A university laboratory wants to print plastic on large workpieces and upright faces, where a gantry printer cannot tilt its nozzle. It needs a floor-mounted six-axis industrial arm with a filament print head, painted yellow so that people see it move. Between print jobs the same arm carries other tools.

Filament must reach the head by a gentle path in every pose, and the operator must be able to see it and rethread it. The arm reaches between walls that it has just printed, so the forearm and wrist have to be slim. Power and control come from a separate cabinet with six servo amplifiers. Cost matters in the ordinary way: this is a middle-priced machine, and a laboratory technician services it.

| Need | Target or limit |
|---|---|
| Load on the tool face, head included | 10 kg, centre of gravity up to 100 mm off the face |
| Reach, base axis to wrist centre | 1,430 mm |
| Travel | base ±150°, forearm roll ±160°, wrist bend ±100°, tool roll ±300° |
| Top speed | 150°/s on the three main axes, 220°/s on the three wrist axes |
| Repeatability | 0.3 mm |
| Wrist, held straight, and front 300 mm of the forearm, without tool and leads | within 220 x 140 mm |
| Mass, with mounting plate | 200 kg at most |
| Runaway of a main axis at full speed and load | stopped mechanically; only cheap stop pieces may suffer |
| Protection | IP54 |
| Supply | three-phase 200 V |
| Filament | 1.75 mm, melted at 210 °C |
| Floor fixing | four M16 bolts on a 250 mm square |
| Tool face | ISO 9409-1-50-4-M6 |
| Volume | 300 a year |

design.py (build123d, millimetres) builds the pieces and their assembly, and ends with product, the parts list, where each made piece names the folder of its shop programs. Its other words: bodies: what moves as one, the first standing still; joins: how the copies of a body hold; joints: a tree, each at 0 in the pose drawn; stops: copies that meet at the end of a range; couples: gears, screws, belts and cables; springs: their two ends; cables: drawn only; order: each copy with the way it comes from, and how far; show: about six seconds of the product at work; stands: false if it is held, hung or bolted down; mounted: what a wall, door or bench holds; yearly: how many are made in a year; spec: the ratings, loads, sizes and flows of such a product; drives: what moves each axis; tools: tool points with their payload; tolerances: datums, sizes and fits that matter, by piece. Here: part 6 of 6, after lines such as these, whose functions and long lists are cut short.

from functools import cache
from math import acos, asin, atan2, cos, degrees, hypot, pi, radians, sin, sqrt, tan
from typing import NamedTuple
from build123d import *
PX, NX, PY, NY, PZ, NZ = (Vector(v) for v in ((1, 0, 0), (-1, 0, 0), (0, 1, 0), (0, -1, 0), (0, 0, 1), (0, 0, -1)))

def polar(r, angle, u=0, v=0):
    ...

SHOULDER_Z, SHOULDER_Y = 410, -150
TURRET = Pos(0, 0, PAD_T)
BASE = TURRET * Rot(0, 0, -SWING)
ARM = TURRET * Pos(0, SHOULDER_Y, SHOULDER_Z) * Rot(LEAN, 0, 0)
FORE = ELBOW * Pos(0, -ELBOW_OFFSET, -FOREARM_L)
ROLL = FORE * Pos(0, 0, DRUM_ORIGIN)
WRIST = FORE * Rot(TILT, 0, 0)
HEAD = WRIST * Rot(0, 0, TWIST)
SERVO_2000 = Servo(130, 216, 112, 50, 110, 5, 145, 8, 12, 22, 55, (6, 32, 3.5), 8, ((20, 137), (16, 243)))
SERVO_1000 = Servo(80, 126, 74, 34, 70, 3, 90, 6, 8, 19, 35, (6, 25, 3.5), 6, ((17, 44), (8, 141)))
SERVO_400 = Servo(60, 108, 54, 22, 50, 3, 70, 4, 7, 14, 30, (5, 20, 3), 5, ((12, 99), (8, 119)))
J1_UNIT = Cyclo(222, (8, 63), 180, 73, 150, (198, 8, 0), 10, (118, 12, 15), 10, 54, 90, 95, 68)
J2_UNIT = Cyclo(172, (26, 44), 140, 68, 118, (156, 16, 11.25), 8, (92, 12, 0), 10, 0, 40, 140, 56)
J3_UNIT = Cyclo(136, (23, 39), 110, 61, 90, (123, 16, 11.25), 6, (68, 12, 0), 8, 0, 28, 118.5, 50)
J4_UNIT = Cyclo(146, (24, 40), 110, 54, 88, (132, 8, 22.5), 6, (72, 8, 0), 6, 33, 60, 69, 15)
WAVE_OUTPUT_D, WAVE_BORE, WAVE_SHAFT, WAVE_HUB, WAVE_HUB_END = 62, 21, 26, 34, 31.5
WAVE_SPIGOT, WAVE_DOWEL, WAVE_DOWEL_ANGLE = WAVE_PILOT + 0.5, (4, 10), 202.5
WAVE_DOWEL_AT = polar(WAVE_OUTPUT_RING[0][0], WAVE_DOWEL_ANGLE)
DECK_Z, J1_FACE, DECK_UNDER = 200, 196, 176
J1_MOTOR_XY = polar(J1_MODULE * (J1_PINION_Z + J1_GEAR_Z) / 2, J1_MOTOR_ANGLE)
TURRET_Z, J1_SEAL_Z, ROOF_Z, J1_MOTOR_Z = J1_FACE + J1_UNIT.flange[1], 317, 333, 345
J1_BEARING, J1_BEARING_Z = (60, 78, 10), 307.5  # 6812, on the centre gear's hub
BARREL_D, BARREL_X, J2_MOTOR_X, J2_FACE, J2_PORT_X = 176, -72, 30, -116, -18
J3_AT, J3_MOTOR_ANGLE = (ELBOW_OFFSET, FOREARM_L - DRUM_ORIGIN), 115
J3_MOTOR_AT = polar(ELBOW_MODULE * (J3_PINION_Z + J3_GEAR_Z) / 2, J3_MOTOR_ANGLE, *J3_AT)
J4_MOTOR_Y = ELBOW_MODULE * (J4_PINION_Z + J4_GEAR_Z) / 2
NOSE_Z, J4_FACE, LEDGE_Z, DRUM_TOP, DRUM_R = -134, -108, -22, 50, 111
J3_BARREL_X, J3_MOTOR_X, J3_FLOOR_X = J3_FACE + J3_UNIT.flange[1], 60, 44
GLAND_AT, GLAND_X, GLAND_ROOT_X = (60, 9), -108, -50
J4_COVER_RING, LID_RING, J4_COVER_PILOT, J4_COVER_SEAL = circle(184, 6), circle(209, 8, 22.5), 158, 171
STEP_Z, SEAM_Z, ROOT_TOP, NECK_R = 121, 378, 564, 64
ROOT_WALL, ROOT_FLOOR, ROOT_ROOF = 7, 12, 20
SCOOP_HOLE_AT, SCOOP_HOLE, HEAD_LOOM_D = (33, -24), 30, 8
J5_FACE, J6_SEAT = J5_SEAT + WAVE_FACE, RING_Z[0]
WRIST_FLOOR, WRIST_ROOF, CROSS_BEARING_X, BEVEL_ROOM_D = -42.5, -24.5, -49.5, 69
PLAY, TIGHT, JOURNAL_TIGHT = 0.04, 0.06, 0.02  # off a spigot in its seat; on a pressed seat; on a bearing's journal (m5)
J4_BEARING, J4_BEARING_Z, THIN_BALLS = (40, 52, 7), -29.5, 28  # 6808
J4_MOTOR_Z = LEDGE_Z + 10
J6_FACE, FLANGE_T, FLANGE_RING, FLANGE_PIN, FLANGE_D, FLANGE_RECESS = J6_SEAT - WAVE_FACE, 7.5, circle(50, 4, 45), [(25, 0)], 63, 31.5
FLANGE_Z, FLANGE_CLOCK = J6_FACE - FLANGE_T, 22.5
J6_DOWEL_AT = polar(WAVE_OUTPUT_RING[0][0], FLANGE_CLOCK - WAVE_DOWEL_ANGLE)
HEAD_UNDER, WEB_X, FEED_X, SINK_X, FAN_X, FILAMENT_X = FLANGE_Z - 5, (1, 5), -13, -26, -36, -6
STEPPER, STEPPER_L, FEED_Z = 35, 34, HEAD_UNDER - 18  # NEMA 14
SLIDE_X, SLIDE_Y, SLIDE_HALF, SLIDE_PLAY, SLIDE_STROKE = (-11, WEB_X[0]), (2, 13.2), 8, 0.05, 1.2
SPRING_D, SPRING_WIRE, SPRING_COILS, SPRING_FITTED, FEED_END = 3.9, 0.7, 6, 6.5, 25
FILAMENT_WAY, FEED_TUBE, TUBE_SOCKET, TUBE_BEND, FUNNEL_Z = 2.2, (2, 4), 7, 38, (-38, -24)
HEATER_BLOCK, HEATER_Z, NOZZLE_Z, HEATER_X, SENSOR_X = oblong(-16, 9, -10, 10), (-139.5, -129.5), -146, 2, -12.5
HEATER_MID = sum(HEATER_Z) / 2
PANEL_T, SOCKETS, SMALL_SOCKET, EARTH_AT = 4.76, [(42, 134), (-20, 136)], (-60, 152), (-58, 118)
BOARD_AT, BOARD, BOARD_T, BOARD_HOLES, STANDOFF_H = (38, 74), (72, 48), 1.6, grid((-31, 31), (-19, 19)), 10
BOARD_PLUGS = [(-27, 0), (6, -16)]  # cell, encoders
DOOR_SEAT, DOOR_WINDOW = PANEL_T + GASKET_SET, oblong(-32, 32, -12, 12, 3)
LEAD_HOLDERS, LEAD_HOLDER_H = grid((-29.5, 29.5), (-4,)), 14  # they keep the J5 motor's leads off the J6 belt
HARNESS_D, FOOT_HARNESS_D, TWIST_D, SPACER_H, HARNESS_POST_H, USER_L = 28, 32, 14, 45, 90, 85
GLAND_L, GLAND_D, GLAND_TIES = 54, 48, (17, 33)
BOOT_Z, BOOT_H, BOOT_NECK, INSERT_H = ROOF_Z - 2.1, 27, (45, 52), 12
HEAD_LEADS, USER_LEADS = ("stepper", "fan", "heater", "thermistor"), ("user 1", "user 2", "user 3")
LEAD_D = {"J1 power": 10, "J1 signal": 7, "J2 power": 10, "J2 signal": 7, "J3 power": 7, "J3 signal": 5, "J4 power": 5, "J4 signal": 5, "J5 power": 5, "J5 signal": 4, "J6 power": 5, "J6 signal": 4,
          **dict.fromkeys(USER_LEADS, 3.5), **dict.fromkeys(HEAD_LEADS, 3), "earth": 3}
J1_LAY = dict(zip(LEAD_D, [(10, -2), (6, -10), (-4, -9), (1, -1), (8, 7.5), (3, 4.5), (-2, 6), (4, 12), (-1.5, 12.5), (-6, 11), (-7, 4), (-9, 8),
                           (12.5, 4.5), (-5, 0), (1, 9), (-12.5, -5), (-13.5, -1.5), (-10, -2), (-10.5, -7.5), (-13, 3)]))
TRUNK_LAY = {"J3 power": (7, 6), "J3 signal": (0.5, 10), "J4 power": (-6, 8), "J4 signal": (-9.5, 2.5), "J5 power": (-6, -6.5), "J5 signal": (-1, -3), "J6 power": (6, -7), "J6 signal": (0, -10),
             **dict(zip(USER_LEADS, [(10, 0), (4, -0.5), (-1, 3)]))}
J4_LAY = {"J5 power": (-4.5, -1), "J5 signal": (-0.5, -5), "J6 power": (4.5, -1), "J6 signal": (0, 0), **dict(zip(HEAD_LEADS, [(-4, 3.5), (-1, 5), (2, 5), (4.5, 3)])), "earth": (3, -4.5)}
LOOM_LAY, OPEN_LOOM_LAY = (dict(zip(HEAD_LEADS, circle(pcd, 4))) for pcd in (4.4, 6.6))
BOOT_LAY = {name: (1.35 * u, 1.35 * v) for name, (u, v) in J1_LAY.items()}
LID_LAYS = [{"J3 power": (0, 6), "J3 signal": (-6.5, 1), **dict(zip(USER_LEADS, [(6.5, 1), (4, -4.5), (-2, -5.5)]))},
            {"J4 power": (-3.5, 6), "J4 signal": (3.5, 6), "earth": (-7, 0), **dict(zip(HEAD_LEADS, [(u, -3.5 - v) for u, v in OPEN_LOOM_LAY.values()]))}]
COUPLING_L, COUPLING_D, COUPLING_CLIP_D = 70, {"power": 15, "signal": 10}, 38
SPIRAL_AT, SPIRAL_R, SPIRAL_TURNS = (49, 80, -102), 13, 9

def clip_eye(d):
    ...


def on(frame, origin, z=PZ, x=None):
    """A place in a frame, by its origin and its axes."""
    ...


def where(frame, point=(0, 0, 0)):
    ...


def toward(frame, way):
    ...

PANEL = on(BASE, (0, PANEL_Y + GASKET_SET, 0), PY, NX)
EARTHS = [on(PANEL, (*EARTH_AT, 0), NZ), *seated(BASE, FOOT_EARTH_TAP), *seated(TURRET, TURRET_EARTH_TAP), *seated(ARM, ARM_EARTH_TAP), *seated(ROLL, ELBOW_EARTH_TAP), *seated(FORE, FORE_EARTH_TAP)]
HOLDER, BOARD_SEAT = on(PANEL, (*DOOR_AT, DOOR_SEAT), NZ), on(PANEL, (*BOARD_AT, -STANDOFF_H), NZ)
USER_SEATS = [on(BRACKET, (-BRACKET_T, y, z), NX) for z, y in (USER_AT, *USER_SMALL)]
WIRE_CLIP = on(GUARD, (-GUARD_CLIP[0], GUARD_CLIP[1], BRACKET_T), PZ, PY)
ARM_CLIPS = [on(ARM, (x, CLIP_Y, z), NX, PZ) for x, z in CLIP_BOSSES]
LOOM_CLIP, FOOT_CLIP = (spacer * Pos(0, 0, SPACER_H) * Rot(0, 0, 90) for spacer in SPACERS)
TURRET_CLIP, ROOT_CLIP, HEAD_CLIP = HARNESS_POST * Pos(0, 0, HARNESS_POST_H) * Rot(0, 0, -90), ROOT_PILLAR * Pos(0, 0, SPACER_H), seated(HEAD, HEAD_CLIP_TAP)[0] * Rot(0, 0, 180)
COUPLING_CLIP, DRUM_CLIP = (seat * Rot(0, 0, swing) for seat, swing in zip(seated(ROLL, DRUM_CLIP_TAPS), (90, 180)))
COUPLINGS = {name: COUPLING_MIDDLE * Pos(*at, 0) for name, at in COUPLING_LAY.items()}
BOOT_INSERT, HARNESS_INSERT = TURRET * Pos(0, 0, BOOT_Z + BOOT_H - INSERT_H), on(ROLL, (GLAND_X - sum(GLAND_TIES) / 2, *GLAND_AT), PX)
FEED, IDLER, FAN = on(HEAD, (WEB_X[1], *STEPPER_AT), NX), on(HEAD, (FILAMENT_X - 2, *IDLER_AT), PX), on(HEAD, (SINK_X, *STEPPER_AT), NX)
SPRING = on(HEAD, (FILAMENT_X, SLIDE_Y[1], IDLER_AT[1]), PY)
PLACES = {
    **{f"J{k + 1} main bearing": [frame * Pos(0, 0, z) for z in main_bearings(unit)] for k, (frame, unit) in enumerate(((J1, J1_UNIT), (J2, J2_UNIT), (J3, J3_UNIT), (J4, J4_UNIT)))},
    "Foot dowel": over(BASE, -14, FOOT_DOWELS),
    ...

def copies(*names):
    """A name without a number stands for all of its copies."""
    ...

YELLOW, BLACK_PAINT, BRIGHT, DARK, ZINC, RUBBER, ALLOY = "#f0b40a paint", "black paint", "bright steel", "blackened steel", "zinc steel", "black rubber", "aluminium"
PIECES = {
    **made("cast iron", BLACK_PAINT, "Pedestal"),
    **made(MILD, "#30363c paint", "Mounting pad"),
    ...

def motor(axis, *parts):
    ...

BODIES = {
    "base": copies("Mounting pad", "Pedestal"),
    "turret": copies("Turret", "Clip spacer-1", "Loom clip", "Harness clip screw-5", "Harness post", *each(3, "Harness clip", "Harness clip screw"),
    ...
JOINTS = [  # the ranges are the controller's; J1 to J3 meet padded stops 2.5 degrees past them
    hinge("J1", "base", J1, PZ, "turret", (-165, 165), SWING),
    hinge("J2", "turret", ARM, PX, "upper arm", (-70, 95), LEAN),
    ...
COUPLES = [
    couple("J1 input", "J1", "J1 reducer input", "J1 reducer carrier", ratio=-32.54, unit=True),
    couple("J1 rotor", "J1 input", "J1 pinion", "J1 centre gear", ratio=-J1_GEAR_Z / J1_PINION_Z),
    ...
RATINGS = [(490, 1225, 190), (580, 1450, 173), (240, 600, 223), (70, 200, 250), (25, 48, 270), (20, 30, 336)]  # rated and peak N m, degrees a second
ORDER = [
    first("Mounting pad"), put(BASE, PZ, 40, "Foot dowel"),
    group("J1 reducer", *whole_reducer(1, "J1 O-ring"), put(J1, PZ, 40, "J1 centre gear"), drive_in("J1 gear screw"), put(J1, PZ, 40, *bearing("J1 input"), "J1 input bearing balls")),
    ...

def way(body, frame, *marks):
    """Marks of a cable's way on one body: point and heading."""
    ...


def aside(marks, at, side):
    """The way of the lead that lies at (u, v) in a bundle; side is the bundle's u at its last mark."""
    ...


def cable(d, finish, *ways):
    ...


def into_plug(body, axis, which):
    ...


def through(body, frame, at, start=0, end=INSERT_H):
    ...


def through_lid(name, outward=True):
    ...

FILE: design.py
def in_clip(body, clip, d, heading=PX, half=8):
    return way(body, clip, *((Vector(clip_eye(d)) + heading * end, heading) for end in (-half, half)))


GREY, PALE, EARTH_GREEN = "#9a9c9e plastic", "#d9d2bd plastic", "#b5c422 plastic"
SOCKET_BACKS = [way("base", PANEL, ((*at, back), NZ)) for at, back in ((SOCKETS[0], DOOR_SEAT - 16), (SOCKETS[1], DOOR_SEAT - 16), (SMALL_SOCKET, PANEL_T - 10))]
FOOT_CUFF = in_clip("base", FOOT_CLIP, FOOT_HARNESS_D)
IN_J1 = way("base", BASE, ((0, 0, DECK_UNDER - 16), PZ)) + way("turret", TURRET, ((0, 0, BOOT_Z - 16), PZ))
UP_J1 = FOOT_CUFF + way("base", BASE, ((0, 17, 70), (0, -0.4, -1)), ((0, -38, 24), NY), ((0, -84, 70), PZ), ((0, -42, 115), (0, 1, 0.1))) + IN_J1  # the loop leaves 0.55 m for J1's twist
ROUND_TURRET = [
    *way("turret", TURRET, ((0, 15, 410), (0, 0.55, 0.85))), *in_clip("turret", TURRET_CLIP, HARNESS_D, NX, 1),
    *way("turret", TURRET, ((-90, 181, 418), (-1, 0, -0.35)), ((-179, 92, 360), (0, -1, -0.2)), ((-174, 8, 311), (-0.2, -0.65, -0.75)), ((-221, -81, 286), (-0.5, -0.75, 0.35)), ((-254, -123, 345), (-0.2, -0.2, 1))),
    *way("upper arm", ARM_CLIPS[0], (clip_eye(HARNESS_D), PX)),
]

UP_ARM = [
    *way("upper arm", ARM_CLIPS[1], (clip_eye(HARNESS_D), PX)), *way("upper arm", ARM, ((-209, 19, 520), (0.3, -0.5, 0.8))),
    *way("elbow", ROLL, ((-211, 195, 45), (-0.3, 0.35, 0.9)), ((-314, 193, 118), (-0.8, -0.55, 0.2)), ((-355, 121, 114), (-0.1, -1, -0.3)), ((-240, 49, 31), (0.85, 0.4, -0.3))),
]
TRUNK = ROUND_TURRET + UP_ARM + way("elbow", ROLL, ((GLAND_X - GLAND_L, *GLAND_AT), PX)) + way("elbow", HARNESS_INSERT, ((0, 0, -1), PZ))
ACROSS_DRUM = way("elbow", ROLL, ((-52, 38, 32), (0.6, -0.7, 0.3)), ((0, 20, 34), PX))
IN_J4 = way("elbow", ROLL, ((0, 0, 14), NZ)) + way("forearm", FORE, ((0, 0, ROOT_TOP - ROOT_ROOF - 12), NZ))
DOWN_J4 = [  # half a turn round the drum and a bow in the root leave over 0.5 m between the clamps for J4's twist
    *in_clip("elbow", DRUM_CLIP, TWIST_D, NX), *way("elbow", ROLL, ((36, -72, 4), (1, 0.3, 0.2)), ((74, -38, 26), (0, 0.7, 0.7)), ((34, -18, 52), (-0.9, 0.4, 0))), *IN_J4,
    *way("forearm", FORE, ((-22, -26, 488), (-0.9, -0.3, -0.3)), ((-52, -14, 486), (-0.7, 0.7, 0.1))), *in_clip("forearm", ROOT_CLIP, TWIST_D, NX),
]
FLYING = [  # the head's leads fly from the turret to the elbow; a bight behind the turret pays out as J2 and J3 reach
    *in_clip("turret", LOOM_CLIP, HEAD_LOOM_D),
    *way("turret", TURRET, ((-62, 120, 358), (0, 1, -0.35)), ((-66, 235, 325), (0, 1, -0.2)), ((-90, 258, 322), NX), ((-114, 235, 325), (0, -1, 0.2)), ((-100, 10, 412), (0.05, -1, 0.8)), ((-85, -125, 528), (0, -1, 0.15))),
    *way("upper arm", ARM, ((-7, -38, 329), (0.3, 0, 1))), *way("elbow", WIRE_CLIP, (clip_eye(HEAD_LOOM_D), PX)),
    *way("elbow", ROLL, ((42, 278, -50), PZ), ((42, 212, 82), (0, -1, 0.65)), ((20, 60, 150), (-0.5, -1, 0.1)), ((-34, -6, 140), (-1, -0.3, -0.5)), ((-56, -7.5, 112), NZ)),
]
SCOOP_EXIT = FORE * Pos(*SCOOP_HOLE_AT, 0)
TO_SCOOP = way("forearm", FORE, ((-116, 18, 504), (0, 1, 0.5)), ((-92, 38, 516), PX), ((0, 34, 520), (1, -0.3, 0)), ((33, -6, 516), (0, -1, -0.4)))
HANGING = way("forearm", WRIST, ((32, 38, 170), NZ), ((38, 38, 90), (0.12, 0, -1))) + way("wrist", WRIST, ((60, 24, -8), (0.2, -0.1, -1)))
SPIRAL = way("wrist", on(HEAD, SPIRAL_AT, NX, NZ), *(((*polar(SPIRAL_R, -90 * k), HEAD_LOOM_D * k / 4), (*polar(2 * pi * SPIRAL_R, -90 * k - 90), HEAD_LOOM_D)) for k in range(4 * SPIRAL_TURNS + 3)))
ROUND_HEAD = way("wrist", HEAD, ((52, 26, -112), (-0.2, 1, -0.2))) + SPIRAL + way("wrist", HEAD, ((-22, 50, -92), (0.6, -0.8, -0.1))) + in_clip("flange", HEAD_CLIP, HEAD_LOOM_D, NX, 5)
FAN_SPLIT = way("flange", HEAD, ((-20, 40, -112), (-1, -0.4, 0)))


def to_turret(name):
    return aside(UP_J1, J1_LAY[name], PX) + through("turret", BOOT_INSERT, BOOT_LAY[name])


def to_drum(name):
    return to_turret(name) + aside(TRUNK + way("elbow", ROLL, ((GLAND_X + 16, *GLAND_AT), PX)), TRUNK_LAY[name], toward(HARNESS_INSERT, PX))


def to_lid(name):
    return to_drum(name) + aside(ACROSS_DRUM, LID_LAYS[0][name], toward(ROLL, NZ)) + through_lid(name)


def down_j4(name):
    return aside(DOWN_J4, J4_LAY[name], toward(FORE, NY))


def to_head(name):
    plug = PLACES["Lead plug"][HEAD_LEADS.index(name)]
    flying, inside, hanging, spiral = (aside(marks, LOOM_LAY[name], marks[-1][2].cross(Vector(0, 1, 1)).normalized()) for marks in (FLYING, TO_SCOOP, HANGING, ROUND_HEAD))
    return [*to_turret(name), *flying, *through_lid(name, False), *way("elbow", ROLL, ((-52 + LOOM_LAY[name][0], -40, 30 + LOOM_LAY[name][1]), (0.1, -1, -0.5))), *down_j4(name), *inside,
            *through("forearm", SCOOP_EXIT, OPEN_LOOM_LAY[name], 486, 446), *hanging, *through("wrist", plug, (0, 0), 8, -7), *spiral]


MOTOR_LEADS = {
    "J1 power": to_turret("J1 power") + way("turret", TURRET, ((26, -38, 396), (0.5, -1, 0.1)), ((110, -54, 376), (1, 0, -0.2)), ((198, 0, 365), (0.3, 1, 0))),
    "J1 signal": to_turret("J1 signal") + way("turret", TURRET, ((24, -36, 414), (0.7, -0.5, 0.5)), ((130, -45, 432), (1, 0, 0.2))),
    "J2 power": to_turret("J2 power") + way("turret", TURRET, ((6, -44, 440), (0.2, -0.4, 1)), ((40, -116, 502), (0.5, -1, 0.3))),
    "J2 signal": to_turret("J2 signal") + way("turret", TURRET, ((18, -30, 445), (0.2, -0.4, 1)), ((95, -112, 497), (1, -0.1, 0))),
    "J3 power": to_lid("J3 power") + way("elbow", ROLL, ((58, 45, 130), PY)),
    "J3 signal": to_lid("J3 signal") + way("elbow", ROLL, ((52, 50, 138), PY), ((105, 112, 62), (1, 0.1, -0.7))),
    "J4 power": to_drum("J4 power") + way("elbow", ROLL, ((-68, 28, 38), (0.3, -1, 0.5))) + through_lid("J4 power") + way("elbow", ROLL, ((-55, 18, 117), (0.2, 1, 0))),
    "J4 signal": to_drum("J4 signal") + way("elbow", ROLL, ((-63, 26, 33), (0.5, -1, 0.5))) + through_lid("J4 signal") + way("elbow", ROLL, ((-48, 24, 142), (0.1, 1, 0))),
}
WRIST_LEADS = {  # from the clamp in the root
    **{name: way("forearm", FORE, ((-117, 20 * side, 476), (-0.1, 0.7 * side, -0.7)), ((-108, 35 * side, 430), NZ), ((-106, 33.5 * side, 352), NZ), (where(FORE.inverse() * PLACES["Lead holder"][side > 0], PZ * LEAD_HOLDER_H), NZ))
       for name, side in (("J5 power", 1), ("J5 signal", -1))},
    "J6 power": way("forearm", FORE, ((-116, -22, 494), (-0.3, -1, 0)), ((-127, -35, 476), (-0.3, 0.2, -1))),
    "J6 signal": way("forearm", FORE, ((-116, 0, 491), NX)),
}
HEAD_TAILS = [  # from the clamp on the head
    ("yellow plastic", way("flange", HEAD, ((48, 4, -104), NY), ((48, -30, -109), NY), ((38, -40, -109), NX)) + way("flange", FEED, ((-STEPPER / 2, 0, 11 - STEPPER_L), PX))),
    ("white plastic", way("flange", HEAD, ((24, 46, -106), (0, 0.4, -1)), ((10, 48, -116), NX)) + FAN_SPLIT),
    (RUBBER, way("flange", HEAD, ((52, 0, -114), (0, -1, -0.3)), ((22, -38, -133), (-1, 0, -0.2)), ((HEATER_X, -10, HEATER_MID), PY))),
    ("green plastic", way("flange", HEAD, ((28, 38, -116), NZ), ((6, 32, HEATER_MID), NX), ((SENSOR_X, 10, HEATER_MID), NY))),
]
EARTH_BODIES = ("base", "base", "turret", "upper arm", "elbow", "forearm")
EARTH_WAYS = [  # from each stud to the next
    [],
    way("base", BASE, ((40, 112, 128), (-0.7, 0.3, -0.4))) + to_turret("earth") + way("turret", TURRET, ((-38, 22, 378), (-1, 0.7, 0))),
    *(aside(marks, (10, 0), marks[-1][2].cross(PX).normalized()) for marks in (ROUND_TURRET, UP_ARM + way("elbow", ROLL, ((-150, 104, -18), (1, 0.2, -0.3))))),
    way("elbow", ROLL, ((-70, 112, 20), PZ), ((-74, 50, 128), NY)) + through_lid("earth", False) + way("elbow", ROLL, ((-60, -40, 28), (0.1, -1, -0.5))) + down_j4("earth")
    + way("forearm", FORE, ((-114, -26, 474), (-0.1, -0.7, -0.7)), ((-112, -38, 430), NZ), ((-110, -35.5, 352), NZ), ((-112, -39, 310), NZ)),
]
CABLES = [
    *(cable(LEAD_D[name], PALE if k < 4 else RUBBER, SOCKET_BACKS[k % 2], marks, into_plug("turret" if k < 4 else "elbow", 1 + k // 2, k % 2)) for k, (name, marks) in enumerate(MOTOR_LEADS.items())),
    *(cable(LEAD_D[name], RUBBER, SOCKET_BACKS[k % 2], to_drum(name), way("elbow", COUPLINGS[name], ((0, 0, -COUPLING_L / 2), PZ))) for k, name in enumerate(WRIST_LEADS)),
    *(cable(LEAD_D[name], RUBBER, way("elbow", COUPLINGS[name], ((0, 0, COUPLING_L / 2), PZ)), down_j4(name), marks, into_plug("forearm", 5 + k // 2, k % 2)) for k, (name, marks) in enumerate(WRIST_LEADS.items())),
    cable(HARNESS_D, GREY, TRUNK), cable(FOOT_HARNESS_D, GREY, FOOT_CUFF), cable(FOOT_HARNESS_D, GREY, IN_J1), cable(TWIST_D, GREY, IN_J4),  # the sleeves round them
    *(cable(LEAD_D[name], RUBBER, SOCKET_BACKS[1], to_lid(name), aside(way("elbow", ROLL, ((100, 110, 125), (0.2, 1, -0.2)), ((112, 222, 20), NZ)), polar(2.2, 120 * k), PX),
            way("elbow", seat, ((0, 0, -10 if k else -16), PZ))) for k, (name, seat) in enumerate(zip(USER_LEADS, USER_SEATS))),
    *(cable(LEAD_D[name], finish, SOCKET_BACKS[2], to_head(name), tail) for name, (finish, tail) in zip(HEAD_LEADS, HEAD_TAILS)),
    *(cable(1.2, finish, FAN_SPLIT, way("flange", FAN, ((STEPPER / 2, y, 5), NX))) for finish, y in (("red plastic", 1), (RUBBER, -1))),
    cable(HEAD_LOOM_D, RUBBER, HANGING),  # tape
    cable(1.75, "red plastic", way("wrist", WRIST, ((132, 0, -88), PZ), ((45, 0, 22), NX), ((0, 0, FUNNEL_Z[1]), NZ)),  # the filament loops free from the spool, which is left out, to the nip
          way("flange", HEAD, ((0, 0, HEAD_UNDER + TUBE_BEND), NZ), ((FILAMENT_X, 0, HEAD_UNDER), NZ), ((FILAMENT_X, 0, FEED_Z + 3), NZ))),
    cable(LEAD_D["earth"], EARTH_GREEN, SOCKET_BACKS[0], way("base", PANEL, ((0, 122, -45), NX), ((EARTH_AT[0] + 4, EARTH_AT[1], -1.3), PZ))),
    *(cable(LEAD_D["earth"], EARTH_GREEN, way(EARTH_BODIES[k], EARTHS[k], ((-4, 0, 1.3), PZ)), between, way(EARTH_BODIES[k + 1], EARTHS[k + 1], ((4, 0, 1.3), NZ))) for k, between in enumerate(EARTH_WAYS)),
    cable(5, GREY, way("base", BOARD_SEAT, ((*BOARD_PLUGS[1], BOARD_T + 6), PZ)), way("base", PANEL, ((18, 112, -50), (-1, 0.8, 0)), ((*SOCKETS[1], PANEL_T - 16), PZ))),
    *(cable(1.4, finish, way("base", HOLDER, ((28.5, y, 10), PX)), way("base", BOARD_SEAT, ((BOARD_PLUGS[0][0] - 8, y, 26), PX), ((BOARD_PLUGS[0][0], y, BOARD_T + 6), NZ))) for finish, y in (("red plastic", 1.25), (RUBBER, -1.25))),
]


def bore(at, d):
    """A seat's size and position; over 100 mm it is milled, and under that bored."""
    return {"at": list(at), "d": d, **({"size": "H8", "position": 0.06} if d > 100 else {"size": "H7", "position": 0.05})}


product = {
    "name": "Six-axis industrial robot arm with filament print head",
    "yearly": 300,
    "pieces": PIECES,
    "bodies": BODIES,
    # Dowels, bearings and shaft seals are drawn at their nominal sizes; their own tolerances give the fit
    "joins": [[*copies(*pair), how] for *pair, how in (
        ("Boot insert", "Cable boot", "press"), ("Boot clamp", "Cable boot", "clamp"), ("Bell mouth", "J1 cable tube", "press"), ("Harness insert", "Harness gland", "press"),
        ("Right lid insert", "Lid gland-1", "press"), ("Left lid insert", "Lid gland-2", "press"), *(("Coupling insert", name, "press") for name in copies("Coupling clip", "Wrist power coupling", "Wrist signal coupling")),
        ("Cross seal", "Wrist body", "press"), ("Output dowel-1", "Wrist body", "press"), ("Output dowel-2", "Tool flange", "press"),
        ("Cable boot", "Turret", "glue"), ("Motor collar", "Elbow lid", "glue"), ("Roll bush", "J4 cable tube", "press"), ("Scoop sleeve", "Forearm root", "glue"),
        ("J1 cable tube", "Pedestal", "press"), ("Tube bush", "J1 cable tube", "press"), ("J4 cable tube", "Roll shaft", "press"), ("Wrist guide", "Wrist body", "press"),
        ("J1 shaft seal", "Turret", "press"), ("J4 shaft seal", "Elbow housing", "press"), ("J4 tube seal", "Gear cover", "press"), ("Guide seal", "Wave generator-2", "press"),
        ("J1 input bearing inner", "J1 centre gear", "press"), ("J4 input bearing inner", "J4 centre gear", "press"),
        ("Head dowel", "Feed block", "press"), ("Feed tube", "Feed block", "press"), ("Filament bush", "Feed tube", "press"), *((tie, "Harness gland", "tie") for tie in copies("Gland tie")),
        ("Flange dowel", "Tool flange", "press"), ("Idler pin", "Idler slide", "press"), ("Idler bearing inner", "Idler pin", "press"), ("Cell", "Cell holder", "snap"),
        *((dowel, "Mounting pad", "press") for dowel in copies("Foot dowel")), *((dowel, "Forearm", "press") for dowel in copies("Seam dowel")), *((plug, "Forearm root", "press") for plug in copies("Hole plug")),
        *((pad, "Stop band", "glue") for pad in copies("Stop pad")), *((dowel, "Upper arm", "press") for dowel in copies("Band dowel")), ("Stop post", "Pedestal", "press"), ("Stop buffer-1", "Stop post", "glue"),
        *(join for k in (1, 2) for join in ((f"Elbow stop post-{k}", "Upper arm", "press"), (f"Stop buffer-{k + 1}", f"Elbow stop post-{k}", "glue"))))],
    "joints": JOINTS,
    "stops": [{"joint": "idler slide", "at": at, "between": copies("Idler slide", "Feed block")} for at in (0, SLIDE_STROKE)],
    "springs": [{"copy": "Idler spring-1", "from": ["flange", list(where(SPRING, (0, 0, SPRING_FITTED)))], "to": ["idler slide", list(where(SPRING))]}],
    "couples": COUPLES,
    "drives": [*({"joint": f"J{k + 1}", "by": motor(k + 1, "stator", "rotor"), "rated": rated, "peak": peak, "speed": speed, "brake": True, **({"with": "J5"} if k == 5 else {})} for k, (rated, peak, speed) in enumerate(RATINGS)),
               {"joint": "feed", "by": copies("Feed stepper", "Feed stepper shaft"), "rated": 0.15, "peak": 0.18, "speed": 720}],
    "tools": [{"on": "Tool flange-1", "at": list(where(HEAD, (0, 0, FLANGE_Z))), "payload_kg": 10}],
    # The controller stands in a cabinet of its own; its two-channel stop circuit cuts the amplifiers and the brake supply.
    # Power socket: 3 x 200 V from six amplifiers (J1, J2 12 A, peak 36; J3 5.3 A, peak 16; J4 2.7 A, peak 8; J5, J6 1.4 A, peak 4.2),
    #   24 V 3.5 A from six brake outputs, and earth. One power lead to each motor carries phases, earth and brake.
    #   Each phase of J1 and J2 has two 23 A pins, each of J3 one; J4 to J6 and the brakes have 13 A pins, and earth the 46 A pin.
    # Panel socket, of a smaller shell: 5 V 1 A and serial data from the amplifiers' encoder inputs. One signal lead goes to each encoder.
    #   Twelve spare pins, 24 V 1 A, go to the three user sockets on the elbow, four to each.
    # Cell: 3.6 V 0.3 mA through the battery board to each encoder's pair at the panel socket, which keeps the turn counts.
    # Signal socket: 24 V 3 A from the extruder board, which holds the stepper driver and the thermistor input: four leads, to stepper, fan, heater (on doubled pins) and thermistor.
    # Earth: a 2.5 mm2 wire from the power socket to studs on panel, pedestal, turret, upper arm, elbow and forearm, each on a toothed washer.
    # The harness is made on the bench with crimped contacts. Glands, clips and seals are split; the motor plugs' shells go on after the J1 and J4 tubes.
    # The head's leads have plugs at the wrist, and those of J5 and J6 couplings in the drum. All are robot leads, rated for 360 degrees of twist a metre each way.
    "cables": CABLES,
    "order": ORDER,
    "tolerances": {  # each motor's seat is held to its reducer's, so the spur gears' centres hold within 0.06; the band's dowel holes are reamed with the arm's
        "Turret": {"general": "ISO 2768-mK", "datums": [[0, -105, TURRET_Z], [J1_UNIT.body / 2, 0, TURRET_Z + 10], [BARREL_X, SHOULDER_Y, SHOULDER_Z + J2_UNIT.case_ring[0] / 2]], "features": [
            bore((0, 0, TURRET_Z + 10), J1_UNIT.body), bore((0, 0, J1_BEARING_Z + 5), J1_BEARING[1]), bore((*J1_MOTOR_XY, J1_MOTOR_Z - 3), SERVO_2000.pilot),
            bore((BARREL_X + 10, SHOULDER_Y, SHOULDER_Z), J2_UNIT.body), bore((J2_MOTOR_X - 3, SHOULDER_Y, SHOULDER_Z), SERVO_2000.pilot)]},
        "Elbow housing": {"general": "ISO 2768-mK", "datums": [[J3_BARREL_X, J3_AT[0] + J3_UNIT.case_ring[0] / 2, J3_AT[1]], [J3_BARREL_X + 10, J3_AT[0] + J3_UNIT.body / 2, J3_AT[1]]], "features": [
            bore((J3_BARREL_X + 10, *J3_AT), J3_UNIT.body), bore((J3_FLOOR_X + 5, *J3_AT), 37), bore((J3_MOTOR_X - 2, *J3_MOTOR_AT), SERVO_1000.pilot),
            bore((0, 0, LEDGE_Z - 3), J4_COVER_PILOT), bore((0, 0, J4_FACE), J4_UNIT.body)]},
        "Gear cover": {"general": "ISO 2768-mK", "datums": [[0, -90, LEDGE_Z], [0, -(J4_COVER_PILOT - PLAY) / 2, LEDGE_Z - 2]], "features": [
            bore((0, 0, J4_BEARING_Z + 4), J4_BEARING[1]), bore((0, J4_MOTOR_Y, J4_MOTOR_Z - 2), SERVO_400.pilot)]},
        "Wrist body": {"general": "ISO 2768-mK", "datums": [[J5_FACE, 0, -23], [J5_FACE - 1, 0, WAVE_OUTPUT_D / 2]], "features": [
            bore((J5_FACE - 1, 0, 0), WAVE_OUTPUT_D), bore((CROSS_BEARING_X + 3, 0, 0), 22), bore((J5_FACE + 2, *WAVE_DOWEL_AT), WAVE_DOWEL[0])]},
        "Tool flange": {"general": "ISO 2768-mK", "datums": [[0, 28, J6_FACE], [0, WAVE_OUTPUT_D / 2, J6_FACE + 1]], "features": [
            bore((0, 0, J6_FACE + 1), WAVE_OUTPUT_D), bore((0, 0, FLANGE_Z + 3), FLANGE_RECESS), bore((*J6_DOWEL_AT, J6_FACE - 2), WAVE_DOWEL[0])]},
        "together": [["Upper arm", "Stop band"]],
    },
    "show": [
        {"move": {"J1": 12, "J6": -12, "feed": 360}, "seconds": 1},
        {"move": {"J1": -10, "J2": 5, "J3": -12, "J5": 7, "J6": 10, "feed": 900}, "seconds": 1.2},
        {"move": {"J1": 30, "J2": -30, "J3": -35, "J4": 90, "J5": -50, "J6": -45, "feed": 1260}, "seconds": 1.4},
        {"move": {"J1": -45, "J2": -15, "J3": -55, "J4": -95, "J5": 45, "J6": 70, "feed": 1800}, "seconds": 1.5},
        {"move": {"J1": 0, "J2": 0, "J3": 0, "J4": 0, "J5": 0, "J6": 0}, "seconds": 1.4},
    ],
    "stands": False,
    "mounted": copies("Mounting pad"),  # it belongs to the platform, whose fixings aren't drawn
    "spec": {"grams": 186000, "volts": 200, "ip": 54, "hot": {"Cartridge heater-1": 210}, "mates": [["Tool flange-1", "PCD 50"]]},
}
